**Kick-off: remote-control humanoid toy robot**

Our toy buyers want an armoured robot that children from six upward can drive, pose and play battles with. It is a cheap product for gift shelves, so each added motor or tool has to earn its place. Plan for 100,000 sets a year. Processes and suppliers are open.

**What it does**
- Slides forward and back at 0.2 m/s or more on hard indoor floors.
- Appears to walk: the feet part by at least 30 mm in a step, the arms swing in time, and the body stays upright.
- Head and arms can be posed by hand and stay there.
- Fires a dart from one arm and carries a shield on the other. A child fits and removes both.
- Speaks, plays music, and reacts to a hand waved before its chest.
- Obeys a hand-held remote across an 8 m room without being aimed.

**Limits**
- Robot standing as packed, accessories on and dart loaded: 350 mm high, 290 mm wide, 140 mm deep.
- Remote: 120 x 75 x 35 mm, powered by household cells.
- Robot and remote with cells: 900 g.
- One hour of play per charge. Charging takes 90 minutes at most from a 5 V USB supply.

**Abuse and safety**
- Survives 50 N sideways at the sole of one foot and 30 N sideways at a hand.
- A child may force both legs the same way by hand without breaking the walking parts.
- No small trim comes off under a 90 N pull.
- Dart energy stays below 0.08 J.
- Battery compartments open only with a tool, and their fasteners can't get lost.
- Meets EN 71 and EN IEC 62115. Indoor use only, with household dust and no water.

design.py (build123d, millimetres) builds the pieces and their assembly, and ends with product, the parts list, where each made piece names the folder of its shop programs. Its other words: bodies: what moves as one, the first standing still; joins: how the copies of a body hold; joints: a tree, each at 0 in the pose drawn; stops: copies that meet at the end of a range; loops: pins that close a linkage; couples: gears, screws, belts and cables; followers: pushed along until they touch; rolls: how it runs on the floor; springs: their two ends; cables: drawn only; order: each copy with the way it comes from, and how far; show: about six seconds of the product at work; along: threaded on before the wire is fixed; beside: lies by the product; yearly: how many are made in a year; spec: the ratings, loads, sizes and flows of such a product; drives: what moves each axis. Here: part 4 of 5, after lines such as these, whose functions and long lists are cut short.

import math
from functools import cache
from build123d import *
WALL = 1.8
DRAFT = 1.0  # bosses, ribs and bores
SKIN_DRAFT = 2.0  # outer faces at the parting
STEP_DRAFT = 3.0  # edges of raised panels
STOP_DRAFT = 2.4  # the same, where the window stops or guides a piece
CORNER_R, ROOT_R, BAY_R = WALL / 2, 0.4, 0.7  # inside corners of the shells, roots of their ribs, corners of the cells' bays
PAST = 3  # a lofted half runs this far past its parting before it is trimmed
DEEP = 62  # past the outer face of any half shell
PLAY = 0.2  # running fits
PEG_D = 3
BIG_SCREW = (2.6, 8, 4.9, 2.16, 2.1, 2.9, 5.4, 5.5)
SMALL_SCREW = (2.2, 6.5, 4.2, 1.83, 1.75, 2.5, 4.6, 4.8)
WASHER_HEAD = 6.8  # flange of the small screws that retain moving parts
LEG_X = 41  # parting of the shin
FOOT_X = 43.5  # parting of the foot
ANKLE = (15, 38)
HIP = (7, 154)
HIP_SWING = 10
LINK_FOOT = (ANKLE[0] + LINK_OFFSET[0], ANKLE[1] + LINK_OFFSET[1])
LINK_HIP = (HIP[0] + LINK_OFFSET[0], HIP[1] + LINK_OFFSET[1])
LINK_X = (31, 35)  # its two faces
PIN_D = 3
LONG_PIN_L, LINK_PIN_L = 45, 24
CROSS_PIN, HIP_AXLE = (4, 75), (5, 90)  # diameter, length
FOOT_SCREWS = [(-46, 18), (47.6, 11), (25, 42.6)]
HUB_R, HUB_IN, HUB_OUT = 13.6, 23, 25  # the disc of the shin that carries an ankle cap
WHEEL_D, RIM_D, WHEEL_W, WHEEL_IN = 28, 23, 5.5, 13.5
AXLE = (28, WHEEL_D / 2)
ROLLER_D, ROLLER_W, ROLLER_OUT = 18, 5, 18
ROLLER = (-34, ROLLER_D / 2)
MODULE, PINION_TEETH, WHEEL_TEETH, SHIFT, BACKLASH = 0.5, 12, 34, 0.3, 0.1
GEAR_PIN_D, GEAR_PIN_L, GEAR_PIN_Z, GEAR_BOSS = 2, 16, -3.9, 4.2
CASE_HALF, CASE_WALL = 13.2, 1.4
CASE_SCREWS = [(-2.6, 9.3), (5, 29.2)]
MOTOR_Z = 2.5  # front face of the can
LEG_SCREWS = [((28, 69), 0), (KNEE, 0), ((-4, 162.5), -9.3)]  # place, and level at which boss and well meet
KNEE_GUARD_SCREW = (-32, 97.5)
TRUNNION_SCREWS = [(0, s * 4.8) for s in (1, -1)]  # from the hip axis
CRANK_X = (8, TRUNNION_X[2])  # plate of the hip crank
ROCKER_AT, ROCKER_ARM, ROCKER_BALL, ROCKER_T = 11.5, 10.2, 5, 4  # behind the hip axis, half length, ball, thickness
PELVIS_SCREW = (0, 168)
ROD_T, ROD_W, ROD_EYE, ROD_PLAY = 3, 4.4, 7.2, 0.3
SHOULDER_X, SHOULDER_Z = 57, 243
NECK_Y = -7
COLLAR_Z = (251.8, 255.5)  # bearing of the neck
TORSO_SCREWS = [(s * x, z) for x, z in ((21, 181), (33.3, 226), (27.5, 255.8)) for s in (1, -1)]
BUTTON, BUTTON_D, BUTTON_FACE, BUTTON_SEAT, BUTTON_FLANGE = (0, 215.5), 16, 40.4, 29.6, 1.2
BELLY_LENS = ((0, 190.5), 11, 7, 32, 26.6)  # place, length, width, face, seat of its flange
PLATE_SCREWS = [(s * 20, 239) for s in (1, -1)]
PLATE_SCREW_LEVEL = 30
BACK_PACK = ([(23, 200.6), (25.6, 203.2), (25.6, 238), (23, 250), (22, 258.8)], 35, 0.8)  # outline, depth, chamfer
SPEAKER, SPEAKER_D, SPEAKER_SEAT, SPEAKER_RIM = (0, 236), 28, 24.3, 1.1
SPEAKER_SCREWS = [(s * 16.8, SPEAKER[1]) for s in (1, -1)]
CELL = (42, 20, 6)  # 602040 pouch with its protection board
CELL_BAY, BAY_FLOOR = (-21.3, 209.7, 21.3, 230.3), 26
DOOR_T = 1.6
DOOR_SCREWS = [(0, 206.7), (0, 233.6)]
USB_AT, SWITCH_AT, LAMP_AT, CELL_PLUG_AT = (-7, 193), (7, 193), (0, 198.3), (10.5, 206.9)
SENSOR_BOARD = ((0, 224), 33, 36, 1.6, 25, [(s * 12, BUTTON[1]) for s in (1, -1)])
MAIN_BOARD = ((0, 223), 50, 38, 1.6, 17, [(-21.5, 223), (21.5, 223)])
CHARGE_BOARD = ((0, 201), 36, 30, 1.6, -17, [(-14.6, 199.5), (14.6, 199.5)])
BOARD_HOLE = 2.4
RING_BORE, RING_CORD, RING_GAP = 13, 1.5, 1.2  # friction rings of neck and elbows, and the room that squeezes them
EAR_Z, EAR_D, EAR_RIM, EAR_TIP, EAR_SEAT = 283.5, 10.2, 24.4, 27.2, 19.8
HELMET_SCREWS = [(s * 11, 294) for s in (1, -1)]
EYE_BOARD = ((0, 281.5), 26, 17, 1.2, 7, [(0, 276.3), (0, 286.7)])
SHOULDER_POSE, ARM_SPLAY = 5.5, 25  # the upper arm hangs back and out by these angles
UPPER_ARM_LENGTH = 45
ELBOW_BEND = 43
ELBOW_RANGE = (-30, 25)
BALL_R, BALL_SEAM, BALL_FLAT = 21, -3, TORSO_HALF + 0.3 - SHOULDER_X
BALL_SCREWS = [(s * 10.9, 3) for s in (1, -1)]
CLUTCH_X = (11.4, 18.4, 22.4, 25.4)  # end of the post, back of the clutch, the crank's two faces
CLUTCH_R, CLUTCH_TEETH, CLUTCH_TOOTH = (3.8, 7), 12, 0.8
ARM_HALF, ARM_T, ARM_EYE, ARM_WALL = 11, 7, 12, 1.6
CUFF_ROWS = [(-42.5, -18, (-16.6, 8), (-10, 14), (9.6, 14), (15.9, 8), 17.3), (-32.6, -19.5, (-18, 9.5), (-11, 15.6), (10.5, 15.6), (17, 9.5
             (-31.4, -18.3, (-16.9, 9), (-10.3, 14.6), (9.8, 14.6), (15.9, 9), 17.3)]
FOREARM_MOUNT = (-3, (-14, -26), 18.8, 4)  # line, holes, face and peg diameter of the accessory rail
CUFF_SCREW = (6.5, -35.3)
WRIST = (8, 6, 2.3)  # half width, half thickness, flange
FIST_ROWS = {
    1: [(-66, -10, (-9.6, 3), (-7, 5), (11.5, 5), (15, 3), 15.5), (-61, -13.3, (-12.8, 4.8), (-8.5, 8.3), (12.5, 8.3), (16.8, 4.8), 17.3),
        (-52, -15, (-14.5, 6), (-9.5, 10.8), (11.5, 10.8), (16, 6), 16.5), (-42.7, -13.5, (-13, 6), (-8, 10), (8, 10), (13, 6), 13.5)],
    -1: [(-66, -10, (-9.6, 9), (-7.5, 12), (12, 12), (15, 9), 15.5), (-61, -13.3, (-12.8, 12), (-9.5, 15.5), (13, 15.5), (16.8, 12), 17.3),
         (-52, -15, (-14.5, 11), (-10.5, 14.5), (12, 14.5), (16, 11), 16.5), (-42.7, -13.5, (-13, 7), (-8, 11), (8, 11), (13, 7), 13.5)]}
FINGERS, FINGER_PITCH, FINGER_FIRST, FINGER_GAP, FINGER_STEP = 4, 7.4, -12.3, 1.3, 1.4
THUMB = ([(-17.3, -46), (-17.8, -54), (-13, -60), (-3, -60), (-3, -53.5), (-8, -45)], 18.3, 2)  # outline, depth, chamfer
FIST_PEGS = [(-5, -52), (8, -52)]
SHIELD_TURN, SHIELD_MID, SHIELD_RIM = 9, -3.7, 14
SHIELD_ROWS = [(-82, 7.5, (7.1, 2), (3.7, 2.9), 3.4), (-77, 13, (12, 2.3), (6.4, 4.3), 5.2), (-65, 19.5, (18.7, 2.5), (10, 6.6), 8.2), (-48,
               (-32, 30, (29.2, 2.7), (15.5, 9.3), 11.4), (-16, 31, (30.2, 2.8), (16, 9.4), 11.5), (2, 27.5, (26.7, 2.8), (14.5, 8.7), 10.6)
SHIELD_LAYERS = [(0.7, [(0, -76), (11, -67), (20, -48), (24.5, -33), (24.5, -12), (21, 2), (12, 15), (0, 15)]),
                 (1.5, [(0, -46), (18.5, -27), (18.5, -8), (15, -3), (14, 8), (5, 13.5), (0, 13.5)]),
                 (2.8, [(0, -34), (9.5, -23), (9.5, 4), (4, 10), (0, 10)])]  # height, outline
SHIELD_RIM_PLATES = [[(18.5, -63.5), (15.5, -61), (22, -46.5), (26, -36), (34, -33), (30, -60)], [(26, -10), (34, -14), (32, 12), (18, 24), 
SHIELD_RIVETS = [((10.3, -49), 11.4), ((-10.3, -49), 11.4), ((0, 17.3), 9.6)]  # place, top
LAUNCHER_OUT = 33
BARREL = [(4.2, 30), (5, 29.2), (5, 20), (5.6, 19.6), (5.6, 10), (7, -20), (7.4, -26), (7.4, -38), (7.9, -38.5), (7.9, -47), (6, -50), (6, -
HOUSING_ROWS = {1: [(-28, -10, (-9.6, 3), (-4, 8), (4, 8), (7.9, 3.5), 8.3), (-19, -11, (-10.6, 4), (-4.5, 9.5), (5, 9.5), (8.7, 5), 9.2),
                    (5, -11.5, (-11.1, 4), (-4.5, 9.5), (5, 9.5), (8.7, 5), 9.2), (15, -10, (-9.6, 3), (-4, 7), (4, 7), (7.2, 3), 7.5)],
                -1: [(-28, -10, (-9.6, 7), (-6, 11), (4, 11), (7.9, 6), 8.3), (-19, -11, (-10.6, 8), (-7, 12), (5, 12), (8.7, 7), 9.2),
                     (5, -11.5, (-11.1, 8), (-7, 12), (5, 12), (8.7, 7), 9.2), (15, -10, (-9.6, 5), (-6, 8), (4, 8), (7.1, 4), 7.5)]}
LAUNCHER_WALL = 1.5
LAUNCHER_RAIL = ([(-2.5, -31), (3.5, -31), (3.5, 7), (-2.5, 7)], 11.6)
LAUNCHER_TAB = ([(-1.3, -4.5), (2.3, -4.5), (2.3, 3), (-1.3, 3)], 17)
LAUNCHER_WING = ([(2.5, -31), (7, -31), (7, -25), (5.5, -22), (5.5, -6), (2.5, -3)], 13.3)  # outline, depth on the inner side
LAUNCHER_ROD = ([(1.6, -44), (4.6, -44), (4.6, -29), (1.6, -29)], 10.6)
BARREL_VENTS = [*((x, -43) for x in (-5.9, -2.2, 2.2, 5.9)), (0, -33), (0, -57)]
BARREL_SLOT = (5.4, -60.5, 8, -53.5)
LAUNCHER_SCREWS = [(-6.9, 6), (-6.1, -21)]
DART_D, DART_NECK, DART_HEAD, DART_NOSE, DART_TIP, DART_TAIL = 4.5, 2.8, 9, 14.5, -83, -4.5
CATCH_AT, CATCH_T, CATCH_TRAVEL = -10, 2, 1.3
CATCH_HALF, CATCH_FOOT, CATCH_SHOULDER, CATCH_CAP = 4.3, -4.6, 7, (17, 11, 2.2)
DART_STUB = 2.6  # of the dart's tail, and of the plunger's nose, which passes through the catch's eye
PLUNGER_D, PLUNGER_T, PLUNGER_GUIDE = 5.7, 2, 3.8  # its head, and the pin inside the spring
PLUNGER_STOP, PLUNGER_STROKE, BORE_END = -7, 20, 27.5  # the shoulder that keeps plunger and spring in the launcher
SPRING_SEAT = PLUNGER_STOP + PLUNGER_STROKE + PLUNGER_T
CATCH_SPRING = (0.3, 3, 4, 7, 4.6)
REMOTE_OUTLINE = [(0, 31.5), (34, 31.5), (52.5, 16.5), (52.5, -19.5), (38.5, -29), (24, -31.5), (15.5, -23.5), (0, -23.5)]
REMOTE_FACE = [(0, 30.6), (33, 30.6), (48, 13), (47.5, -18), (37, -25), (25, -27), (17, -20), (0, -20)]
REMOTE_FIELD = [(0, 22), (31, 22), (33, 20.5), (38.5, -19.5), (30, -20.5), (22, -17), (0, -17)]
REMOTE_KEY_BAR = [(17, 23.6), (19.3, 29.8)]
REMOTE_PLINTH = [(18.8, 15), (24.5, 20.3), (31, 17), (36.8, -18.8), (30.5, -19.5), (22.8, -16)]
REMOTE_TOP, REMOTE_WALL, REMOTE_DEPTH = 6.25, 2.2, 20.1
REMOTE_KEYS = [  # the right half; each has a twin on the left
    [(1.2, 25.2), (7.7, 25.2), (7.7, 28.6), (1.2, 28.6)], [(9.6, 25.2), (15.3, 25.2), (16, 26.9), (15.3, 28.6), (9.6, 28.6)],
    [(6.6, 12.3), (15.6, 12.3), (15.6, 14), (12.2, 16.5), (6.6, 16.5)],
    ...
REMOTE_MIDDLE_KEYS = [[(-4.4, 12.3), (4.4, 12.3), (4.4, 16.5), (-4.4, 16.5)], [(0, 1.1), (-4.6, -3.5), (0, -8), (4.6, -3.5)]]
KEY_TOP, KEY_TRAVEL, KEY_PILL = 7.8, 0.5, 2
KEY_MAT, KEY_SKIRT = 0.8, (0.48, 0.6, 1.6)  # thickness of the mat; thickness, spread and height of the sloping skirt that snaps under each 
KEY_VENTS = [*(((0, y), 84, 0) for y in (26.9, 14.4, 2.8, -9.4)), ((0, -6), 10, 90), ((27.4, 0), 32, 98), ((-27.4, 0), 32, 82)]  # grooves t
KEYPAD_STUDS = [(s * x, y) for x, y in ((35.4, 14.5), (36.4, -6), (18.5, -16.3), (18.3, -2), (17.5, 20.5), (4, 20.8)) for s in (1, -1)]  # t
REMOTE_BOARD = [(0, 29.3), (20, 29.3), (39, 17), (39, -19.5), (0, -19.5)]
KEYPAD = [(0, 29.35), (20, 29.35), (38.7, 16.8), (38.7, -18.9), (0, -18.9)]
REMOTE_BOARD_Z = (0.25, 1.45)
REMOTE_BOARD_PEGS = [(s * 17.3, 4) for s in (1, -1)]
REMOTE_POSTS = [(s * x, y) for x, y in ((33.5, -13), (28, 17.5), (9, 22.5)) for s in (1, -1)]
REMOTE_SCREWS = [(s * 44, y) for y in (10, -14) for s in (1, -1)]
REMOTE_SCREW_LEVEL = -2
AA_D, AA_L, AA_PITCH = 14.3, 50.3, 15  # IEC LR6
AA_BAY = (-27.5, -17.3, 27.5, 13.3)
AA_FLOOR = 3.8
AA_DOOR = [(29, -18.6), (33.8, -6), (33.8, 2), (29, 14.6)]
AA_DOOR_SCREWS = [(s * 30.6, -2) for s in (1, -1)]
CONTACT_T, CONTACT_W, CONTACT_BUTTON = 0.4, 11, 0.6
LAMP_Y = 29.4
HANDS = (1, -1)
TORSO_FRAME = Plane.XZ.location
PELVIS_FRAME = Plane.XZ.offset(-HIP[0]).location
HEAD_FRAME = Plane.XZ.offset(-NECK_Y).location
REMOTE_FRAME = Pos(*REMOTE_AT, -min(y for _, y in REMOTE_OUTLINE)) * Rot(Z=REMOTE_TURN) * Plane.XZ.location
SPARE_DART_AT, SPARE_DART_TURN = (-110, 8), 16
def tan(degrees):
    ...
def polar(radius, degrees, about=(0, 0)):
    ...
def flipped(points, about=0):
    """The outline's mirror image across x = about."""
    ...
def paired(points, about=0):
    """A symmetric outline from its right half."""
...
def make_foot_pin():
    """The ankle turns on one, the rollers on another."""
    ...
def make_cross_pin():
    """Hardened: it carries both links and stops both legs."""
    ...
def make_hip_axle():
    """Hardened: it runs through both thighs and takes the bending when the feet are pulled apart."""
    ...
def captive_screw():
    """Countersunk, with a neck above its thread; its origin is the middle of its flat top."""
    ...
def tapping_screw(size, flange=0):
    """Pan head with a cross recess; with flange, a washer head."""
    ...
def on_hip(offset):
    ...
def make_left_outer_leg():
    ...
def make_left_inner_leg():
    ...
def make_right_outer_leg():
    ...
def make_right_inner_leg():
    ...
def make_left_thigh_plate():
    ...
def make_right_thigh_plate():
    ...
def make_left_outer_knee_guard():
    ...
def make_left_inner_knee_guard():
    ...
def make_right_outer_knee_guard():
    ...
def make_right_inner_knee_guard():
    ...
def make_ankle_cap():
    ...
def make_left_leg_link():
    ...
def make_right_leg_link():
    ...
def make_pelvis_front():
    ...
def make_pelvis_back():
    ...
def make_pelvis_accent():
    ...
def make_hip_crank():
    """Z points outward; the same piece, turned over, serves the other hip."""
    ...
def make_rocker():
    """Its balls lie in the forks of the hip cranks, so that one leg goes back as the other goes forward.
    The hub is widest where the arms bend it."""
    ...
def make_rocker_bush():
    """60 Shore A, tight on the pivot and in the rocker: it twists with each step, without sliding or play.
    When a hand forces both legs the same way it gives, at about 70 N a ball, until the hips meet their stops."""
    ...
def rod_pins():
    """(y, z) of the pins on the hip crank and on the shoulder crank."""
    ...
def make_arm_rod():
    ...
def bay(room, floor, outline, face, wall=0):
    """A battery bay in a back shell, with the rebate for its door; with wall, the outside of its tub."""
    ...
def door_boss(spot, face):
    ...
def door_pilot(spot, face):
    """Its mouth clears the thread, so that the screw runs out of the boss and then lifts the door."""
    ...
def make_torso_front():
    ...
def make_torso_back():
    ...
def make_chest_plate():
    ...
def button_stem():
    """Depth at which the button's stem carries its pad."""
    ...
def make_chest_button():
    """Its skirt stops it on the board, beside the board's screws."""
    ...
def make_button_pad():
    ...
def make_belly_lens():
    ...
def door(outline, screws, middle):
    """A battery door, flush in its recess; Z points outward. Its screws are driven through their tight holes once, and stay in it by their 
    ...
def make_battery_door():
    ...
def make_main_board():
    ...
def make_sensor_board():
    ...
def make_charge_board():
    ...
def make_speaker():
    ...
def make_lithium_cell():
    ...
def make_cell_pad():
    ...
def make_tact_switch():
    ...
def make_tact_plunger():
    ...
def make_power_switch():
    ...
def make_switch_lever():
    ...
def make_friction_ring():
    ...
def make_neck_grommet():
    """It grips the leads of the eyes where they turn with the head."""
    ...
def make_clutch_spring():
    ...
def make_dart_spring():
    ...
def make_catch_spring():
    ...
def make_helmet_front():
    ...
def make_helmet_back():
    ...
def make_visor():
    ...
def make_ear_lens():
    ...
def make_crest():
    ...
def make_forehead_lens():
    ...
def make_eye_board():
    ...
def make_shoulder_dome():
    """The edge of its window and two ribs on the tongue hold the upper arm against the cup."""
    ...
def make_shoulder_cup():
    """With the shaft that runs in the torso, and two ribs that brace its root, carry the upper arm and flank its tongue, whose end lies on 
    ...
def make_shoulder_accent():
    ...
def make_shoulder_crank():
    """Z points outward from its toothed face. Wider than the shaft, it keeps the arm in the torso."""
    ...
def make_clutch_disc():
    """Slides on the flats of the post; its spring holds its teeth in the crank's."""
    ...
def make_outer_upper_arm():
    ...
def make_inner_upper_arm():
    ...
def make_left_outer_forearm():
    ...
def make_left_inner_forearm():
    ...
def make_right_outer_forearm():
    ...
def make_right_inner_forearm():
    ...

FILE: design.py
@cache
def fist_skin(side, grow=0):
    return hull(sided(FIST_ROWS[side]), side, grow, ruled=True, end_draft=DRAFT)


def fist_parts(side, grow=0):
    """The flange closes the end of the wrist."""
    wrist = prism(box_outline(-WRIST[0], -48, WRIST[0], -39.2), -side * 2, side * (WRIST[1] + grow), DRAFT, 0, grow)
    return [fist_skin(side, grow), wrist]


def fist_body(side, grow=0):
    return united(*fist_parts(side, grow), *([bevelled(THUMB[0], 2, -THUMB[1], THUMB[2], grow)] if side < 0 else []))


def fist_room(side):
    thumb = [bevelled_room(THUMB[0], 2, -THUMB[1], THUMB[2], -ARM_WALL)] if side < 0 else []
    return united(*(coved(room, side, ARM_WALL / 2) for room in fist_parts(side, -ARM_WALL)), *thumb)


def fist_half(side):
    end = CUFF_ROWS[0][0] + WALL + 0.1
    fingers = [box_outline(FINGER_FIRST + k * FINGER_PITCH, -72, FINGER_FIRST + (k + 1) * FINGER_PITCH - FINGER_GAP, -58.5 if side > 0 else -53) for k in range(FINGERS)]
    with BuildPart() as half:
        add(fist_body(side))
        add(panels(fingers, fist_skin(side, FINGER_STEP), side, -1, 19, 6))
        if side > 0:
            add(panels([[(-8, -45), (8, -45), (11.5, -51), (11.5, -56.5), (-8, -56.5)]], fist_skin(1, 0.8), 1, 6, 14, 10))  # back of the hand
        add(prism(box_outline(-WRIST[0] - WRIST[2], end, WRIST[0] + WRIST[2], end + 1.5), -side * 2, side * (WRIST[1] + WRIST[2]), DRAFT / 2, 0))
        add(united(fist_room(side), slab(side)).cut(*(post(p, 5.4, 0, side * 30, -DRAFT / 2) for p in FIST_PEGS)), mode=Mode.SUBTRACT)
        if side > 0:
            add([peg(p, 0.5, -3) for p in FIST_PEGS])
        else:
            add([turned([(0, -1), (PEG_D / 2, -1), (PEG_D / 2, 3), (PEG_D / 2 - 0.15, 12.5), (0, 12.5)], p, -1) for p in FIST_PEGS], mode=Mode.SUBTRACT)
    return half.part


@cache
def make_left_outer_fist():
    return fist_half(1)


@cache
def make_left_inner_fist():
    return fist_half(-1)


def make_right_outer_fist():
    return other_hand(make_left_outer_fist())


def make_right_inner_fist():
    return other_hand(make_left_inner_fist())


# ---------------------------------------------------------------- shield and launcher

@cache
def shield_skin(grow=0):
    return hull(centred(SHIELD_ROWS), 1, grow, soft=(2, 4), end_draft=8)


def accessory_peg(spot, root):
    """It is pushed by hand into the forearm's rail, where its six narrow ribs crush by 0.1 across."""
    r = FOREARM_MOUNT[3] / 2 + 0.028
    blank = turned([(0, -0.5), (r, -0.5), (r, 2.9), (r - 0.4, 4.5), (0, 4.5)], spot, -1, Plane.XY.offset(root))
    return blank.intersect(prism([polar(r + 0.14, a, spot) for a in range(0, 360, 60)], root + 1, root - 5, 0)).solid()


def shield_place():
    """In the forearm's frame."""
    return Rot(Z=SHIELD_TURN) * Pos(SHIELD_MID, 0, SHIELD_RIM)


def make_shield():
    line, holes, face, d = FOREARM_MOUNT
    spots = [tuple((shield_place().inverse() * Pos(line, y)).position)[:2] for y in holes]
    with BuildPart() as shield:
        add(shield_skin())
        for height, outline in SHIELD_LAYERS:
            add(panels([paired(outline)], shield_skin(height), 1, 2, 17, 10))
        add(panels([o for plate in SHIELD_RIM_PLATES for o in (plate, flipped(plate))], shield_skin(1.4), 1, -1, 14, 4))
        add([turned([(0, top - 3), (3.4, top - 3), (3.2, top - 0.6), (2.4, top), (0, top)], p) for p, top in SHIELD_RIVETS])
        add([slot(p, 4.2, 1, top - 0.6, top + 1, 90) for p, top in SHIELD_RIVETS], mode=Mode.SUBTRACT)
        add(united(shield_skin(-1.6), slab(1), *panels([widened(paired(SHIELD_LAYERS[1][1]), -2)], shield_skin(-0.3), 1, 1, 16, 10)).cut(*(post(p, d + 1.4, face - SHIELD_RIM, 20, -DRAFT) for p in spots)), mode=Mode.SUBTRACT)
        add([accessory_peg(p, face - SHIELD_RIM) for p in spots])
    return shield.part


@cache
def launcher_body(side, grow=0):
    first, last = (30 + grow, BARREL[-1][1] - grow)
    barrel = turned([(0, first), *((r + grow, min(max(y, last), first)) for r, y in BARREL[1 if grow else 0:-1 if grow else None]), (0, last)], at=along_y(0))
    return united(barrel.rotate(Axis.Y, 90 + 90 * side), hull(sided(HOUSING_ROWS[side]), side, grow, ruled=True))


def launcher_openings(side):
    """Bores for plunger and dart, and the guide of the catch."""
    wide, r = PLUNGER_D / 2 + PLAY, DART_D / 2 + PLAY
    y0, y1 = CATCH_AT - CATCH_T / 2 - 0.15, CATCH_AT + CATCH_T / 2 + 0.15
    return [turned([(0, BORE_END), (wide, BORE_END), (wide, PLUNGER_STOP), (r, PLUNGER_STOP), (r, BARREL[-1][1] + 0.4), (r + 1, BARREL[-1][1] - 1), (0, BARREL[-1][1] - 1.6)], at=along_y(0)),
            prism(box_outline(5, y0, 12, y1), -side, side * (CATCH_HALF - 1.2), STOP_DRAFT, side * (CATCH_HALF - 1.2)),
            prism(box_outline(CATCH_FOOT - CATCH_TRAVEL - 0.2, y0, CATCH_SHOULDER, y1), -side * 2, side * (CATCH_HALF + 0.2), DRAFT / 2, side * (CATCH_HALF + 0.2)),
            post((0, 0), CATCH_SPRING[1] + 0.4, CATCH_FOOT - CATCH_SPRING[4], CATCH_FOOT, 0, along_x(CATCH_AT)),
            prism(box_outline(*BARREL_SLOT), -side, side * 0.8, 0)]


def launcher_half(side):
    far, (_, holes, face, _) = side * DEEP, FOREARM_MOUNT
    room = united(hull(sided(HOUSING_ROWS[side]), side, -LAUNCHER_WALL, ruled=True), turned([(0, -23), (5.3, -24), (5.9, -30), (5.9, -45.5), (0, -47.5)], at=along_y(0)), slab(side))
    inside = [*((boss if side > 0 else well_tube)(p, side, SMALL_SCREW) for p in LAUNCHER_SCREWS),
              prism(box_outline(-14, CATCH_AT - CATCH_T / 2 - 1.3, 14, PLUNGER_STOP), 0, far, -DRAFT / 2),
              prism(box_outline(LAUNCHER_SCREWS[0][0], LAUNCHER_SCREWS[0][1] - 1.9, -3, LAUNCHER_SCREWS[0][1] + 1.9), 0, far, -DRAFT / 2),
              *(prism(box_outline(x - 0.6, CATCH_AT, x + 0.6, 18), 0, far, -DRAFT / 2) for x in (-3.4, 0, 3.4))]  # ribs that guide plunger and spring
    with BuildPart() as half:
        add(launcher_body(side))
        add(dents([box_outline(x - 0.9, y - 2.4, x + 0.9, y + 2.4) for x, y in BARREL_VENTS], launcher_body(side, -0.5), side, 3, 9, 7), mode=Mode.SUBTRACT)
        if side > 0:
            add([bevelled(LAUNCHER_RAIL[0], 5, LAUNCHER_RAIL[1], 0.8), bevelled(LAUNCHER_TAB[0], 10, LAUNCHER_TAB[1], 0.8)])
        else:
            add(bevelled(box_outline(-3.5, holes[1] - 3.2, 3.5, holes[0] + 3.5), -4, face - LAUNCHER_OUT, 0.6))
            add([bevelled(outline, -1, -depth, 0.8) for outline, depth in (LAUNCHER_WING, LAUNCHER_ROD)])
            add([accessory_peg((0, y), face - LAUNCHER_OUT) for y in holes])
        add(room.cut(*inside), mode=Mode.SUBTRACT)
        for opening in launcher_openings(side):
            add(opening, mode=Mode.SUBTRACT)
        add([pilot(p, 1, SMALL_SCREW, depth=5.2) if side > 0 else well(p, -1, SMALL_SCREW) for p in LAUNCHER_SCREWS], mode=Mode.SUBTRACT)
    return half.part


def make_outer_launcher():
    return launcher_half(1)


def make_inner_launcher():
    return launcher_half(-1)


def make_launcher_catch():
    """X toward the button, Z along the barrel. The lower edge of its eye lies in the dart's neck."""
    length, width, thick = CATCH_CAP
    roof = HOUSING_ROWS[1][1][-1]
    under, shoulder = roof + CATCH_TRAVEL, CATCH_SHOULDER
    with BuildPart() as catch:
        add([slot((0, 0), length, width, under, under + thick, 90, Plane.YZ), slot((0, 0), length - 5, width - 5, under, under + thick + 1, 90, Plane.YZ)])
        add(stack([(z, box_outline(under + abs(z) * tan(DRAFT), -width / 2 + abs(z) * tan(DRAFT), under + thick + 1 - abs(z) * tan(SKIN_DRAFT), width / 2 - abs(z) * tan(DRAFT)))
                   for z in (-length, 0, length)]), mode=Mode.INTERSECT)
        add(prism([(CATCH_FOOT, -CATCH_HALF), (shoulder, -CATCH_HALF), (shoulder, 1.4 - CATCH_HALF), (under + 1, 1.4 - CATCH_HALF),
                   (under + 1, CATCH_HALF - 1.4), (shoulder, CATCH_HALF - 1.4), (shoulder, CATCH_HALF), (CATCH_FOOT, CATCH_HALF)], -CATCH_T / 2, CATCH_T / 2, 0))
        eye = DART_D / 2 + 0.5
        add(turned([(0, -2), (eye + 1.3, -2), (eye, 0), (eye, 2), (0, 2)], (CATCH_TRAVEL, 0)), mode=Mode.SUBTRACT)  # its lead-in lets the dart push it down
    return catch.part


def make_dart_plunger():
    """As cocked. Its pin meets the end of the bore before the spring is solid."""
    nose, head, pin, face = DART_STUB / 2, PLUNGER_D / 2, PLUNGER_GUIDE / 2, SPRING_SEAT - PLUNGER_T
    with BuildPart() as plunger:
        add(turned([(0, DART_TAIL), (nose - 0.2, DART_TAIL), (nose, DART_TAIL + 0.2), (nose, face), (head, face), (head, SPRING_SEAT), (pin, SPRING_SEAT),
                    (pin - 0.3, BORE_END - 1), (0, BORE_END - 1)], at=along_y(0)))
    return plunger.part

def make_dart():
    r, neck, head, behind = DART_D / 2, DART_NECK / 2, DART_HEAD / 2, CATCH_AT + CATCH_T / 2
    nose, stub = DART_TIP + DART_NOSE, DART_STUB / 2
    with BuildPart() as dart:
        with BuildSketch():
            with BuildLine():
                Polyline((0, DART_TIP), (0, DART_TAIL), (stub, DART_TAIL), (stub, DART_TAIL - 1.5), (r, DART_TAIL - 2.2), (r, behind), (neck, behind),
                         (neck, behind - 2.6), (r, behind - 5), (r, nose + 0.3), (head - 0.5, nose), (head, nose - 1), (head - 0.3, DART_TIP + 5.5))
                ThreePointArc((head - 0.3, DART_TIP + 5.5), (2.7, DART_TIP + 1.3), (0, DART_TIP))
            make_face()
        revolve(axis=Axis.Y)
        add([prism(box_outline(sx * 1.9, DART_TIP + 4.5, sx * 6, nose + 1), sz * 1.9, sz * 6, -STEP_DRAFT) for sx in (1, -1) for sz in (1, -1)], mode=Mode.SUBTRACT)  # flutes
    return dart.part


# ---------------------------------------------------------------- remote

def remote_keys():
    return [*REMOTE_MIDDLE_KEYS, *(o for key in REMOTE_KEYS for o in (key, flipped(key)))]


def key_middles():
    return [tuple(Face(Wire.make_polygon(key)).center())[:2] for key in remote_keys()]


def remote_body(side, grow=0):
    outline = [p for p in paired(REMOTE_OUTLINE) if p[0]]
    if side > 0:
        face = [p for p in paired(REMOTE_FACE) if p[0]]
        return stack([(-PAST, widened(outline, grow + 0.05)), (3 + 0.6 * grow, widened(outline, grow - 0.05)), (REMOTE_TOP + grow * REMOTE_WALL / WALL, widened(face, 0.55 * grow))])
    body = stack([(PAST, widened(outline, grow + 0.03)), (3 - REMOTE_DEPTH - 0.4 * grow, widened(outline, grow - 0.18)), (-REMOTE_DEPTH - grow, widened(outline, 0.4 * grow - 3.2))])
    return body.cut(bay(box_outline(*AA_BAY), AA_FLOOR, AA_DOOR, REMOTE_DEPTH, -0.8 * grow))


def lamp_seat():
    return turned([(0, LAMP_Y - 0.5), (2, LAMP_Y - 0.5), (2, LAMP_Y + 1.05), (1.55, LAMP_Y + 1.1), (1.55, 34), (0, 34)], at=along_y(0))


def make_remote_front():
    inside = [*(boss(p, 1, SMALL_SCREW, REMOTE_SCREW_LEVEL) for p in REMOTE_SCREWS), *(post(p, 4, REMOTE_BOARD_Z[1], 9, -DRAFT) for p in REMOTE_BOARD_PEGS)]
    plinths = [prism(o, 4, 8, STEP_DRAFT, REMOTE_TOP) for o in (REMOTE_PLINTH, flipped(REMOTE_PLINTH))]
    with BuildPart() as shell:
        add(remote_body(1))
        add(prism(paired(REMOTE_FIELD), REMOTE_TOP + 1, REMOTE_TOP - 0.7, 30, REMOTE_TOP).cut(*plinths), mode=Mode.SUBTRACT)
        add(prism(paired(REMOTE_KEY_BAR), REMOTE_TOP + 1, REMOTE_TOP - 0.7, 30, REMOTE_TOP), mode=Mode.SUBTRACT)
        add(united(remote_body(1, -WALL), slab(1)).cut(*inside), mode=Mode.SUBTRACT)
        add([peg(p, 2, -0.6, BOARD_HOLE - 0.15) for p in REMOTE_BOARD_PEGS])
        add([prism(key, 3.5, 8, DRAFT, 6, PLAY) for key in remote_keys()], mode=Mode.SUBTRACT)
        add([lamp_seat(), *(pilot(p, 1, SMALL_SCREW, REMOTE_SCREW_LEVEL, 6.2) for p in REMOTE_SCREWS)], mode=Mode.SUBTRACT)
    return shell.part


def cell_lines():
    middle = (AA_BAY[1] + AA_BAY[3]) / 2
    return middle + AA_PITCH / 2, middle - AA_PITCH / 2


def contact_slots():
    """(x, y) of the slots in the bay's floor that grip the contacts' tabs."""
    upper, lower = cell_lines()
    return [(AA_BAY[0] + CONTACT_T / 2, upper), (AA_BAY[0] + CONTACT_T / 2, lower), (AA_BAY[2] - CONTACT_T / 2, (upper + lower) / 2)]


def make_remote_back():
    inside = [*(post(p, 4, REMOTE_BOARD_Z[0], -30, -DRAFT / 2) for p in REMOTE_POSTS), *(door_boss(p, REMOTE_DEPTH) for p in AA_DOOR_SCREWS)]
    room = remote_body(-1, -WALL).cut(*(well_tube(p, -1, SMALL_SCREW, REMOTE_SCREW_LEVEL) for p in REMOTE_SCREWS))
    room = rounded(room, ROOT_R, lambda p: p.Z < WALL - REMOTE_DEPTH + 0.1 and min(math.dist((p.X, p.Y), spot) for spot in REMOTE_SCREWS) < 4)
    middle = sum(cell_lines()) / 2
    with BuildPart() as shell:
        add(remote_body(-1))
        add(prism(box_outline(-20, middle - 1, 20, middle + 1), -AA_FLOOR + 0.5, -AA_FLOOR - 3.5, 5))  # between the cells
        fillet([edge for edge in shell.edges(Select.NEW) if abs((edge @ 0.5).Z + AA_FLOOR) < 0.1], ROOT_R)
        add(united(room, slab(-1)).cut(*inside), mode=Mode.SUBTRACT)
        add([lamp_seat(), *(well(p, -1, SMALL_SCREW, REMOTE_SCREW_LEVEL) for p in REMOTE_SCREWS), *(door_pilot(p, REMOTE_DEPTH) for p in AA_DOOR_SCREWS),
             *(prism(box_outline(x - CONTACT_T / 2, y - 2, x + CONTACT_T / 2, y + 2), -1, -AA_FLOOR - BAY_R, 0) for x, y in contact_slots())], mode=Mode.SUBTRACT)
    return shell.part


def make_remote_door():
    return door(AA_DOOR, AA_DOOR_SCREWS, (AA_BAY[1] + AA_BAY[3]) / 2)


def make_keypad():
    """All 22 keys on one mat; a carbon pill under each key bridges two pads of the board."""
    # the pills are moulded in, and drawn as one with the silicone
    board, (thick, spread, height) = REMOTE_BOARD_Z[1], KEY_SKIRT
    mat, root = board + KEY_MAT, board + KEY_MAT + height
    with BuildPart() as pad:
        add(prism(paired(KEYPAD), board, mat, DRAFT))
        add([stack([(mat, widened(key, spread)), (root, widened(key, 0.06)), (KEY_TOP, widened(key, -0.06))]) for key in remote_keys()])
        add([post(p, 2.4, mat, REMOTE_TOP - REMOTE_WALL, DRAFT) for p in KEYPAD_STUDS])
        add([stack([(board - 0.1, widened(key, spread - thick + 0.1)), (mat, widened(key, spread - thick)), (root, widened(key, 0.06 - thick))]) for key in remote_keys()], mode=Mode.SUBTRACT)
        add([slot(p, length, 0.8, board - 0.1, board + 0.25, turn) for p, length, turn in KEY_VENTS], mode=Mode.SUBTRACT)
        add([post(p, KEY_PILL, root, board + KEY_TRAVEL, DRAFT) for p in key_middles()])
        add([post(p, 4.4, 0, 6, 0) for p in REMOTE_BOARD_PEGS], mode=Mode.SUBTRACT)
    return pad.part


def make_remote_board():
    with BuildPart() as board:
        with BuildSketch():
            Polygon(*reversed(paired(REMOTE_BOARD)), align=None)
            with Locations(*REMOTE_BOARD_PEGS):
                Circle(BOARD_HOLE / 2, mode=Mode.SUBTRACT)
        extrude(amount=REMOTE_BOARD_Z[1] - REMOTE_BOARD_Z[0])
    return board.part


def make_remote_lamp():
    with BuildPart() as lamp:
        add(turned([(0, 0), (1.9, 0), (1.9, 1), (1.5, 1), (1.5, 5.15), (0, 5.15)]))
        fillet(lamp.faces().sort_by(Axis.Z)[-1].edges(), 1.4)
        with Locations((-1.27, 0, -2), (1.27, 0, -2)):
            Box(0.5, 0.5, 4)  # leads
    return lamp.part


def make_aa_cell():
    with BuildPart() as cell:
        Cylinder(AA_D / 2, AA_L - 1.2, align=(Align.CENTER, Align.CENTER, Align.MIN))
        chamfer(cell.edges().filter_by(GeomType.CIRCLE), 0.4)
        Cylinder(2.55, AA_L, align=(Align.CENTER, Align.CENTER, Align.MIN))
    return cell.part


def contact(springs, buttons):
    """A cell contact: X along the bay's end wall, Y toward the bay's floor, Z toward the cells. The conical springs are drawn as they sit."""
    gap = AA_BAY[2] - AA_BAY[0] - AA_L - 2 * CONTACT_T - CONTACT_BUTTON
    reach, floor = max(abs(x) for x in (*springs, *buttons)) + CONTACT_W / 2, AA_D / 2 + 0.1
    edge = floor - BAY_R  # it stands on the bay's rounded corner
    with BuildPart() as plate:
        add(prism([(-reach, -5), (reach, -5), (reach, edge), (2.02, edge), (2.02, floor + 3), (-2.02, floor + 3), (-2.02, edge), (-reach, edge)], 0, CONTACT_T, 0))
        add([*(turned([(3.4, CONTACT_T), (4, CONTACT_T), (2.4, CONTACT_T + gap), (1.8, CONTACT_T + gap)], (x, 0)) for x in springs),
             *(post((x, 0), 5, CONTACT_T, CONTACT_T + CONTACT_BUTTON, 30) for x in buttons)])
    return plate.part


def make_minus_contact():
    return contact([0], [])


def make_plus_contact():
    return contact([], [0])


def make_bridge_contact():
    return contact([AA_PITCH / 2], [-AA_PITCH / 2])


# ---------------------------------------------------------------- where the pieces stand

def facing(side, spot=(0, 0), level=0):
    """A place on that side of a parting, with its Z pointing away from it."""
    return screw_place(spot, side, sunk=level)


def leg_frame(hand):
    return Plane.YZ.offset(hand * LEG_X).location


def foot_frame(hand):
    return Plane.YZ.offset(hand * FOOT_X).location


def outward(hand, x, spot):
    """X backward, Z away from the middle."""
    return Plane.YZ.location * facing(hand, spot, x)


def rod_frame(hand):
    (y0, z0), (y1, z1) = rod_pins()
    return outward(hand, CRANK_X[0] - ROD_T - ROD_PLAY, (y0, z0)) * Rot(Z=-hand * math.degrees(math.atan2(y1 - y0, z1 - z0)) + 90 * (1 - hand))


def shoulder_frame(hand):
    """Z along the shoulder's axis and outward, Y up."""
    return Pos(hand * SHOULDER_X, 0, SHOULDER_Z) * Rot(X=SHOULDER_POSE) * Rot(Z=90 * (1 - hand)) * Plane.YZ.location


def on_shoulder(hand, x):
    return shoulder_frame(hand) * Pos(Z=x - SHOULDER_X)


def arm_frame(hand):
    return shoulder_frame(hand) * Rot(X=-ARM_SPLAY)


def forearm_frame(hand):
    return arm_frame(hand) * Rot(Y=90 * (1 - hand)) * Pos(Y=-UPPER_ARM_LENGTH) * Rot(Z=-ELBOW_BEND)


def launcher_frame():
    return forearm_frame(-1) * Pos(FOREARM_MOUNT[0], 0, -LAUNCHER_OUT) * Rot(Y=180)


def spare_dart_place():
    droop = math.degrees(math.asin((DART_HEAD - DART_D) / 2 / (DART_TAIL - DART_TIP - DART_NOSE - 1.2)))
    return Pos(*SPARE_DART_AT, DART_D / 2) * Rot(Z=SPARE_DART_TURN) * Rot(X=-droop) * Pos(Y=2.2 - DART_TAIL)


def board_place(board, side, faces):
    """On bosses of the half on that side, with its parts toward faces."""
    middle, _, _, thick, depth, _ = board
    return Pos(*middle, depth - side * thick / 2) * Rot(Y=90 * (1 - faces)) * Pos(Z=-thick / 2)


def board_screws(board, side):
    return [screw_place(p, -side, board[4], board[3]) for p in board[5]]


def contact_place(end, y):
    """On the end wall of the remote's cell bay."""
    return Plane((AA_BAY[1 + end], y, -AA_FLOOR - AA_D / 2 - 0.1), x_dir=(0, -end, 0), z_dir=(-end, 0, 0)).location


def cell_place(end, y):
    """With its minus pole on the spring at that end of the bay."""
    return contact_place(end, y) * Pos(Z=AA_BAY[2] - AA_BAY[0] - AA_L - CONTACT_T - CONTACT_BUTTON)


if __name__ == "__main__":
    small, big, flanged, sunk = tapping_screw(SMALL_SCREW), tapping_screw(BIG_SCREW), tapping_screw(SMALL_SCREW, WASHER_HEAD), captive_screw()
    shafts, turns, launcher = train(), gear_turns(), launcher_frame()
    gearcase, lid, motor, motor_shaft, capacitor, pinion = make_gearcase(), make_gearcase_lid(), make_motor(), make_motor_shaft(), make_motor_capacitor(), make_motor_pinion()
    compound_gear, axle_gear, axle, wheel, tyre, roller = make_compound_gear(), make_axle_gear(), make_axle(), make_wheel(), make_tyre(), make_roller()
    toe_cap, ankle_cap, hip_crank, arm_rod, shoulder_crank, clutch_disc = make_toe_cap(), make_ankle_cap(), make_hip_crank(), make_arm_rod(), make_shoulder_crank(), make_clutch_disc()
    dome, cup, accent, outer_arm, inner_arm = make_shoulder_dome(), make_shoulder_cup(), make_shoulder_accent(), make_outer_upper_arm(), make_inner_upper_arm()
    clutch_spring, ring, ear_lens, dart, aa_cell = make_clutch_spring(), make_friction_ring(), make_ear_lens(), make_dart(), make_aa_cell()
    gear_pin, link_pin, long_pin = dowel(GEAR_PIN_D, GEAR_PIN_L), dowel(PIN_D, LINK_PIN_L), make_foot_pin()
    on_sensor_board = TORSO_FRAME * Pos(*BUTTON, SENSOR_BOARD[4])
    on_charge_board = TORSO_FRAME * Pos(*SWITCH_AT, CHARGE_BOARD[4]) * Rot(Y=180)
    in_bay = TORSO_FRAME * facing(-1, (0, (CELL_BAY[1] + CELL_BAY[3]) / 2), BAY_FLOOR)
    upper_cell, lower_cell = cell_lines()
    assembly = Compound(children=[
        TORSO_FRAME * make_torso_front(),  # Torso front-1
        TORSO_FRAME * make_torso_back(),  # Torso back-1
        *[TORSO_FRAME * screw_place(p, -1) * big for p in TORSO_SCREWS],  # Torso screw
        TORSO_FRAME * make_chest_plate(),  # Chest plate-1
        *[TORSO_FRAME * screw_place(p, -1, PLATE_SCREW_LEVEL, WALL) * small for p in PLATE_SCREWS],  # Chest plate screw
        TORSO_FRAME * Pos(*BUTTON, BUTTON_SEAT) * make_chest_button(),  # Chest button-1
        TORSO_FRAME * Pos(*BUTTON, button_stem()) * make_button_pad(),  # Button pad-1
        TORSO_FRAME * Pos(*BELLY_LENS[0], BELLY_LENS[4]) * make_belly_lens(),  # Belly lens-1
        TORSO_FRAME * board_place(SENSOR_BOARD, 1, 1) * make_sensor_board(),  # Sensor board-1
        on_sensor_board * make_tact_switch(),  # Tact switch-1
        on_sensor_board * make_tact_plunger(),  # Tact switch plunger-1
        *[TORSO_FRAME * place * small for place in board_screws(SENSOR_BOARD, 1)],  # Sensor board screw
        TORSO_FRAME * board_place(MAIN_BOARD, 1, -1) * make_main_board(),  # Main board-1
        *[TORSO_FRAME * place * small for place in board_screws(MAIN_BOARD, 1)],  # Main board screw
        TORSO_FRAME * board_place(CHARGE_BOARD, -1, -1) * make_charge_board(),  # Charge board-1
        on_charge_board * make_power_switch(),  # Power switch-1
        on_charge_board * make_switch_lever(),  # Power switch lever-1
        *[TORSO_FRAME * place * small for place in board_screws(CHARGE_BOARD, -1)],  # Charge board screw
        TORSO_FRAME * Pos(*SPEAKER, -SPEAKER_SEAT) * Rot(Y=180) * make_speaker(),  # Speaker-1
        *[TORSO_FRAME * screw_place(p, 1, -SPEAKER_SEAT, SPEAKER_RIM) * flanged for p in SPEAKER_SCREWS],  # Speaker screw
        in_bay * make_lithium_cell(),  # Lithium cell-1
        in_bay * Pos(Z=CELL[2]) * make_cell_pad(),  # Cell pad-1
        TORSO_FRAME * Pos(Z=DOOR_T - BACK_PACK[1]) * Rot(Y=180) * make_battery_door(),  # Battery door-1
        *[TORSO_FRAME * facing(-1, p, BACK_PACK[1]) * sunk for p in DOOR_SCREWS],  # Battery door screw

        HEAD_FRAME * make_helmet_front(),  # Helmet front-1
        HEAD_FRAME * make_helmet_back(),  # Helmet back-1
        *[HEAD_FRAME * screw_place(p, -1) * small for p in HELMET_SCREWS],  # Helmet screw
        HEAD_FRAME * make_visor(),  # Visor-1
        *[HEAD_FRAME * along_x(EAR_Z).location * facing(h, level=EAR_SEAT) * ear_lens for h in HANDS],  # Ear lens
        HEAD_FRAME * board_place(EYE_BOARD, -1, 1) * make_eye_board(),  # Eye board-1
        *[HEAD_FRAME * place * small for place in board_screws(EYE_BOARD, -1)],  # Eye board screw
        Location() * make_crest(),  # Crest-1
        Location() * make_forehead_lens(),  # Forehead lens-1
        Pos(0, NECK_Y, sum(COLLAR_Z) / 2) * ring,  # Neck ring-1
        Pos(0, NECK_Y, sum(COLLAR_Z) / 2) * make_neck_grommet(),  # Neck grommet-1

        PELVIS_FRAME * make_pelvis_front(),  # Pelvis front-1
        PELVIS_FRAME * make_pelvis_back(),  # Pelvis back-1
        PELVIS_FRAME * screw_place(PELVIS_SCREW, -1) * big,  # Pelvis screw-1
        PELVIS_FRAME * make_pelvis_accent(),  # Pelvis accent-1
        PELVIS_FRAME * Pos(0, HIP[1], -ROCKER_AT) * make_rocker(),  # Rocker-1
        PELVIS_FRAME * Pos(0, HIP[1], -ROCKER_AT) * make_rocker_bush(),  # Rocker bush-1
        outward(1, -CROSS_PIN[1] / 2, LINK_HIP) * make_cross_pin(),  # Cross pin-1
        outward(1, -HIP_AXLE[1] / 2, HIP) * make_hip_axle(),  # Hip axle-1
        *[outward(h, CRANK_X[0], HIP) * hip_crank for h in HANDS],  # Hip crank
        *[outward(-h, -CRANK_X[0], on_hip(p)) * small for h in HANDS for p in TRUNNION_SCREWS],  # Hip crank screw
        *[rod_frame(h) * arm_rod for h in HANDS],  # Arm rod
        *[outward(-h, ROD_T + 2 * ROD_PLAY - CRANK_X[0], rod_pins()[0]) * flanged for h in HANDS],  # Rod screw

        leg_frame(1) * make_left_outer_leg(),  # Left outer leg-1
        leg_frame(1) * make_left_inner_leg(),  # Left inner leg-1
        leg_frame(-1) * make_right_outer_leg(),  # Right outer leg-1
        leg_frame(-1) * make_right_inner_leg(),  # Right inner leg-1
        *[leg_frame(h) * screw_place(p, -h, h * level) * big for h in HANDS for p, level in LEG_SCREWS],  # Leg screw
        leg_frame(1) * make_left_thigh_plate(),  # Left thigh plate-1
        leg_frame(-1) * make_right_thigh_plate(),  # Right thigh plate-1
        leg_frame(1) * make_left_outer_knee_guard(),  # Left outer knee guard-1
        leg_frame(1) * make_left_inner_knee_guard(),  # Left inner knee guard-1
        leg_frame(-1) * make_right_outer_knee_guard(),  # Right outer knee guard-1
        leg_frame(-1) * make_right_inner_knee_guard(),  # Right inner knee guard-1
        *[leg_frame(h) * screw_place(KNEE_GUARD_SCREW, -h) * small for h in HANDS],  # Knee guard screw
        *[leg_frame(h) * facing(side, ANKLE, HUB_OUT) * ankle_cap for h in HANDS for side in (h, -h)],  # Ankle cap
        *[leg_frame(h) * Pos(*ANKLE, -LONG_PIN_L / 2) * long_pin for h in HANDS],  # Ankle pin
        Plane.YZ.offset(LINK_X[0]).location * make_left_leg_link(),  # Left leg link-1
        Plane.YZ.offset(-LINK_X[0]).location * make_right_leg_link(),  # Right leg link-1

        foot_frame(1) * make_left_outer_foot(),  # Left outer foot-1
        foot_frame(1) * make_left_inner_foot(),  # Left inner foot-1
        foot_frame(-1) * make_right_outer_foot(),  # Right outer foot-1
        foot_frame(-1) * make_right_inner_foot(),  # Right inner foot-1
        *[foot_frame(h) * screw_place(p, -h) * small for h in HANDS for p in FOOT_SCREWS],  # Foot screw
        *[Pos(X=h * FOOT_X) * Plane.XZ.location * toe_cap for h in HANDS],  # Toe cap
        *[foot_frame(h) * facing(h, LINK_FOOT, cheek(-1) + 1) * link_pin for h in HANDS],  # Link pin
        *[foot_frame(h) * Pos(*ROLLER, -LONG_PIN_L / 2) * long_pin for h in HANDS],  # Roller pin
        *[foot_frame(h) * facing(side, ROLLER, 0.1) * roller for h in HANDS for side in (h, -h)],  # Roller
        *[foot_frame(h) * gearcase for h in HANDS],  # Gearcase
        *[foot_frame(h) * lid for h in HANDS],  # Gearcase lid
        *[foot_frame(h) * facing(1, p, CASE_HALF) * small for h in HANDS for p in CASE_SCREWS],  # Gearcase screw
        *[foot_frame(h) * motor_frame() * motor for h in HANDS],  # Motor
        *[foot_frame(h) * motor_frame() * motor_shaft for h in HANDS],  # Motor shaft
        *[foot_frame(h) * motor_frame() * capacitor for h in HANDS],  # Motor capacitor
        *[foot_frame(h) * Pos(*shafts[4], gear_level(3) - 0.6) * Rot(Z=turns[4]) * pinion for h in HANDS],  # Motor pinion
        *[foot_frame(h) * Pos(*shafts[k], GEAR_PIN_Z) * gear_pin for h in HANDS for k in (1, 2, 3)],  # Gear pin
        *[foot_frame(h) * Pos(*shafts[k], gear_level(k)) * Rot(Z=turns[k]) * compound_gear for h in HANDS for k in (1, 2, 3)],  # Compound gear
        *[foot_frame(h) * Pos(*AXLE, gear_level(0)) * axle_gear for h in HANDS],  # Axle gear
        *[foot_frame(h) * Pos(*AXLE) * axle for h in HANDS],  # Axle
        *[foot_frame(h) * facing(side, AXLE, WHEEL_IN) * wheel for h in HANDS for side in (1, -1)],  # Wheel
        *[foot_frame(h) * facing(side, AXLE, WHEEL_IN + 1) * tyre for h in HANDS for side in (1, -1)],  # Tyre

        *[on_shoulder(h, CLUTCH_X[2]) * Rot(Z=90 * (1 - h)) * shoulder_crank for h in HANDS],  # Shoulder crank
        *[on_shoulder(h, CLUTCH_X[1]) * clutch_disc for h in HANDS],  # Clutch disc
        *[on_shoulder(h, CLUTCH_X[0]) * clutch_spring for h in HANDS],  # Clutch spring
        *[on_shoulder(h, CLUTCH_X[0]) * facing(-1) * flanged for h in HANDS],  # Clutch screw
        *[shoulder_frame(h) * cup for h in HANDS],  # Shoulder cup
        *[shoulder_frame(h) * dome for h in HANDS],  # Shoulder dome
        *[shoulder_frame(h) * screw_place(p, -1, BALL_SEAM) * small for h in HANDS for p in BALL_SCREWS],  # Shoulder screw
        *[shoulder_frame(h) * Rot(X=-90) * Rot(Z=180) * accent for h in HANDS],  # Shoulder accent
        *[arm_frame(h) * outer_arm for h in HANDS],  # Outer upper arm
        *[arm_frame(h) * inner_arm for h in HANDS],  # Inner upper arm
        *[arm_frame(h) * Pos(0, -UPPER_ARM_LENGTH, ARM_T + PLAY - RING_GAP / 2) * ring for h in HANDS],  # Elbow ring
        forearm_frame(1) * make_left_outer_forearm(),  # Left outer forearm-1
        forearm_frame(1) * make_left_inner_forearm(),  # Left inner forearm-1
        forearm_frame(-1) * make_right_outer_forearm(),  # Right outer forearm-1
        forearm_frame(-1) * make_right_inner_forearm(),  # Right inner forearm-1
        *[forearm_frame(h) * screw_place((0, 0), -h) * big for h in HANDS],  # Elbow screw
        *[forearm_frame(h) * screw_place(CUFF_SCREW, -h) * small for h in HANDS],  # Cuff screw
        forearm_frame(1) * make_left_outer_fist(),  # Left outer fist-1
        forearm_frame(1) * make_left_inner_fist(),  # Left inner fist-1
        forearm_frame(-1) * make_right_outer_fist(),  # Right outer fist-1
        forearm_frame(-1) * make_right_inner_fist(),  # Right inner fist-1

        forearm_frame(1) * shield_place() * make_shield(),  # Shield-1
        launcher * make_outer_launcher(),  # Outer launcher-1
        launcher * make_inner_launcher(),  # Inner launcher-1
        *[launcher * screw_place(p, -1) * small for p in LAUNCHER_SCREWS],  # Launcher screw
        launcher * Pos(Y=CATCH_AT) * Rot(X=-90) * make_launcher_catch(),  # Launcher catch-1
        launcher * along_x(CATCH_AT).location * Pos(Z=CATCH_FOOT - CATCH_SPRING[4]) * make_catch_spring(),  # Catch spring-1
        launcher * make_dart_plunger(),  # Dart plunger-1

        launcher * along_y(0).location * Pos(Z=SPRING_SEAT) * make_dart_spring(),  # Dart spring-1
        launcher * dart,  # Dart-1
        spare_dart_place() * dart,  # Dart-2

        REMOTE_FRAME * make_remote_front(),  # Remote front-1
        REMOTE_FRAME * make_remote_back(),  # Remote back-1
        *[REMOTE_FRAME * screw_place(p, -1, REMOTE_SCREW_LEVEL) * small for p in REMOTE_SCREWS],  # Remote screw
        REMOTE_FRAME * make_keypad(),  # Keypad-1
        REMOTE_FRAME * Pos(Z=REMOTE_BOARD_Z[0]) * make_remote_board(),  # Remote board-1
        REMOTE_FRAME * Pos(Y=LAMP_Y) * Rot(X=-90) * make_remote_lamp(),  # Remote lamp-1
        REMOTE_FRAME * contact_place(-1, upper_cell) * make_minus_contact(),  # Minus contact-1
        REMOTE_FRAME * contact_place(-1, lower_cell) * make_plus_contact(),  # Plus contact-1
        REMOTE_FRAME * contact_place(1, (upper_cell + lower_cell) / 2) * make_bridge_contact(),  # Bridge contact-1
        *[REMOTE_FRAME * cell_place(end, y) * aa_cell for end, y in ((-1, upper_cell), (1, lower_cell))],  # AA cell
        REMOTE_FRAME * Pos(Z=DOOR_T - REMOTE_DEPTH) * Rot(Y=180) * make_remote_door(),  # Remote door-1
        *[REMOTE_FRAME * facing(-1, p, REMOTE_DEPTH) * sunk for p in AA_DOOR_SCREWS],  # Remote door screw
    ])


# ---------------------------------------------------------------- product

BLACK, GREEN, RED, DARK_RED, NATURAL = "#202022 plastic", "#38c01c paint", "#d8141e plastic", "#4a1016 plastic", "white plastic"
FRONT, BACK, UP = (0, -1, 0), (0, 1, 0), (0, 0, 1)
SIDE = {1: "left", -1: "right"}
ACCESSORIES = {1: ["Shield-1"], -1: ["Outer launcher-1", "Inner launcher-1", "Launcher screw-1", "Launcher screw-2", "Catch spring-1", "Dart spring-1"]}
WIRE_D, SUPPLY_WIRE_D = 0.9, 1.2  # AWG 28, and AWG 24 for all of the cell's current
POLES = ((-1, "red"), (1, "black"))


def made(material, finish, *names):
    return {name: {"folder": name.lower().replace(" ", "_"), "material": material, "finish": finish} for name in names}


def bought(what, *names, **more):
    return {name: {"bought": what, **more} for name in names}


def both(*names):
    return [f"{hand} {name}" for name in names for hand in ("Left", "Right")]


def of(hand, name, count=1):
    """The copies of a piece that belong to one side; a name in lower case is a handed piece."""
    if name.islower():
        return [f"{SIDE[hand].title()} {name}-1"]
    return [f"{name}-{k + 1 + (count if hand < 0 else 0)}" for k in range(count)]


def one(hand, name):
    return of(hand, name)[0]


def every(name, count):
    return [f"{name}-{k + 1}" for k in range(count)]


def point(frame, *at):
    return [round(v, 3) for v in (frame * Pos(*at)).position]


def way(frame, *along):
    return [round(v, 5) for v in (frame * Pos(*along)).position - frame.position]


def hinge(name, on, moves, at, axis=(1, 0, 0), **more):
    return {"name": name, "type": "hinge", "on": on, "moves": moves, "at": at, "axis": list(axis), **more}


def slide(name, on, at, axis, travel, **more):
    return {"name": name, "type": "slide", "on": on, "moves": name, "at": at, "axis": axis, "range": [0, travel], **more}


def put(copies, origin=None, travel=40, **more):
    return {"put": [copies] if isinstance(copies, str) else copies, **({"from": list(origin), "travel": travel} if origin else {}), **more}


def group(name, *steps):
    return {"group": name, "steps": list(steps)}


def side_bodies(h):
    s, gears, rollers = SIDE[h], of(h, "Compound gear", 3), of(h, "Roller", 2)
    counted = {
        "leg": {"outer leg": 1, "inner leg": 1, "Leg screw": 3, "thigh plate": 1, "outer knee guard": 1, "inner knee guard": 1, "Knee guard screw": 1, "Ankle cap": 2,
                "Ankle pin": 1, "Hip crank": 1, "Hip crank screw": 2, "Rod screw": 1},
        "link": {"leg link": 1},
        "foot": {"outer foot": 1, "inner foot": 1, "Foot screw": 3, "Toe cap": 1, "Link pin": 1, "Roller pin": 1, "Gearcase": 1, "Gearcase lid": 1, "Gearcase screw": 2,
                 "Motor": 1, "Motor capacitor": 1, "Gear pin": 3},
        "wheels": {"Axle": 1, "Axle gear": 1, "Wheel": 2, "Tyre": 2},
        "rotor": {"Motor shaft": 1, "Motor pinion": 1},
        "rod": {"Arm rod": 1},
        "shoulder crank": {"Shoulder crank": 1},
        "upper arm": {"Shoulder cup": 1, "Shoulder dome": 1, "Shoulder screw": 2, "Shoulder accent": 1, "Outer upper arm": 1, "Inner upper arm": 1, "Elbow ring": 1,
                      "Clutch screw": 1, "Clutch spring": 1},
        "clutch": {"Clutch disc": 1},
        "forearm": {"outer forearm": 1, "inner forearm": 1, "Elbow screw": 1, "Cuff screw": 1, "outer fist": 1, "inner fist": 1}}
    bodies = {f"{s} {body}": [copy for name, count in pieces.items() for copy in of(h, name, count)] for body, pieces in counted.items()}
    bodies[f"{s} leg"] += ["Hip axle-1"] if h > 0 else []
    bodies[f"{s} forearm"] += ACCESSORIES[h]
    return {**bodies, **{f"{s} gear {k + 1}": [gear] for k, gear in enumerate(gears)}, **{f"{s} roller {k + 1}": [roller] for k, roller in enumerate(rollers)}}


def arm_copies(h):
    """The arm as it goes into the torso, without shield or launcher."""
    bodies, s = side_bodies(h), SIDE[h]
    return [copy for body in ("shoulder crank", "clutch", "upper arm", "forearm") for copy in bodies[f"{s} {body}"] if copy not in ACCESSORIES[h]]


def side_joins(h):
    """Trims are pegged and solvent-cemented, so that a child can't pull them off."""
    cemented = [("thigh plate", "outer leg"), ("outer knee guard", "outer leg"), ("inner knee guard", "inner leg"), ("Toe cap", "outer foot"),
                ("Shoulder accent", "Shoulder dome"), ("Inner upper arm", "Outer upper arm"), ("outer fist", "inner fist")]
    return [*([one(h, a), one(h, b), "glue"] for a, b in cemented),
            *([one(h, a), one(h, b), "press"] for a, b in (("Motor pinion", "Motor shaft"), ("Axle gear", "Axle"), ("Ankle pin", "inner leg"), ("Link pin", "inner foot"))),
            *([pin, one(h, "Gearcase"), "press"] for pin in of(h, "Gear pin", 3)),
            *([cap, one(h, leg), "glue"] for cap, leg in zip(of(h, "Ankle cap", 2), ("outer leg", "inner leg"))),
            *([wheel, one(h, "Axle"), "press"] for wheel in of(h, "Wheel", 2)),
            *([tyre, wheel, "press"] for tyre, wheel in zip(of(h, "Tyre", 2), of(h, "Wheel", 2))),
            [one(h, "Motor capacitor"), one(h, "Motor"), "solder"]]


def side_joints(h):
    s, foot, shafts, swing = SIDE[h], foot_frame(h), train(), [-HIP_SWING, HIP_SWING]
    return [hinge(f"{s} hip", "frame", f"{s} leg", [h * LEG_X, *HIP], range=swing, holds_by="load"),  # the feet's wheels move it and their gear trains hold it
            hinge(f"{s} ankle", f"{s} leg", f"{s} foot", [h * LEG_X, *ANKLE], range=swing),
            hinge(f"{s} link", "frame", f"{s} link", [h * LINK_X[0], *LINK_HIP], range=swing),
            hinge(f"{s} wheels", f"{s} foot", f"{s} wheels", point(foot, *AXLE)),
            *(hinge(f"{s} gear {k}", f"{s} foot", f"{s} gear {k}", point(foot, *shafts[k], gear_level(k))) for k in (1, 2, 3)),
            hinge(f"{s} rotor", f"{s} foot", f"{s} rotor", point(foot, *shafts[4], MOTOR_Z)),
            *(hinge(f"{s} roller {k}", f"{s} foot", f"{s} roller {k}", point(foot, *ROLLER, side * ROLLER_OUT / 2)) for k, side in ((1, h), (2, -h))),
            hinge(f"{s} rod", f"{s} leg", f"{s} rod", [h * CRANK_X[0], *rod_pins()[0]]),
            hinge(f"{s} arm swing", "frame", f"{s} shoulder crank", [h * CLUTCH_X[3], 0, SHOULDER_Z]),
            hinge(f"{s} shoulder", f"{s} shoulder crank", f"{s} upper arm", [h * SHOULDER_X, 0, SHOULDER_Z], holds_by=[one(h, "Clutch disc"), one(h, "Shoulder crank")]),
            {**slide(f"{s} clutch", f"{s} upper arm", [h * CLUTCH_X[1], 0, SHOULDER_Z], [-h, 0, 0], CLUTCH_TOOTH)},
            hinge(f"{s} elbow", f"{s} upper arm", f"{s} forearm", point(forearm_frame(h), 0, 0), way(forearm_frame(h), 0, 0, 1), range=list(ELBOW_RANGE),
                  holds_by=[one(h, "Elbow ring"), one(h, "outer forearm")])]


def side_couples(h):
    s = SIDE[h]
    joints = [f"{s} wheels", *(f"{s} gear {k}" for k in (1, 2, 3)), f"{s} rotor"]
    gears = [one(h, "Axle gear"), *of(h, "Compound gear", 3), one(h, "Motor pinion")]
    return [{"follows": joints[k + 1], "drive": joints[k], "ratio": -WHEEL_TEETH / PINION_TEETH, "between": [gears[k + 1], gears[k]]} for k in range(4)]


def side_loops(h):
    s = SIDE[h]
    return [{"between": [f"{s} link", f"{s} foot"], "at": [h * LINK_X[0], *LINK_FOOT], "axis": [1, 0, 0]},
            {"between": [f"{s} rod", f"{s} shoulder crank"], "at": [h * CLUTCH_X[2], *rod_pins()[1]], "axis": [1, 0, 0]},
            {"between": [f"{s} leg", "rocker"], "type": "slot", "at": [h * ROCKER_ARM, HIP[0] + ROCKER_AT, HIP[1]], "axis": [ROCKER_ARM, h * ROCKER_AT, 0],
             "along": [-h * ROCKER_AT, ROCKER_ARM, 0]}]
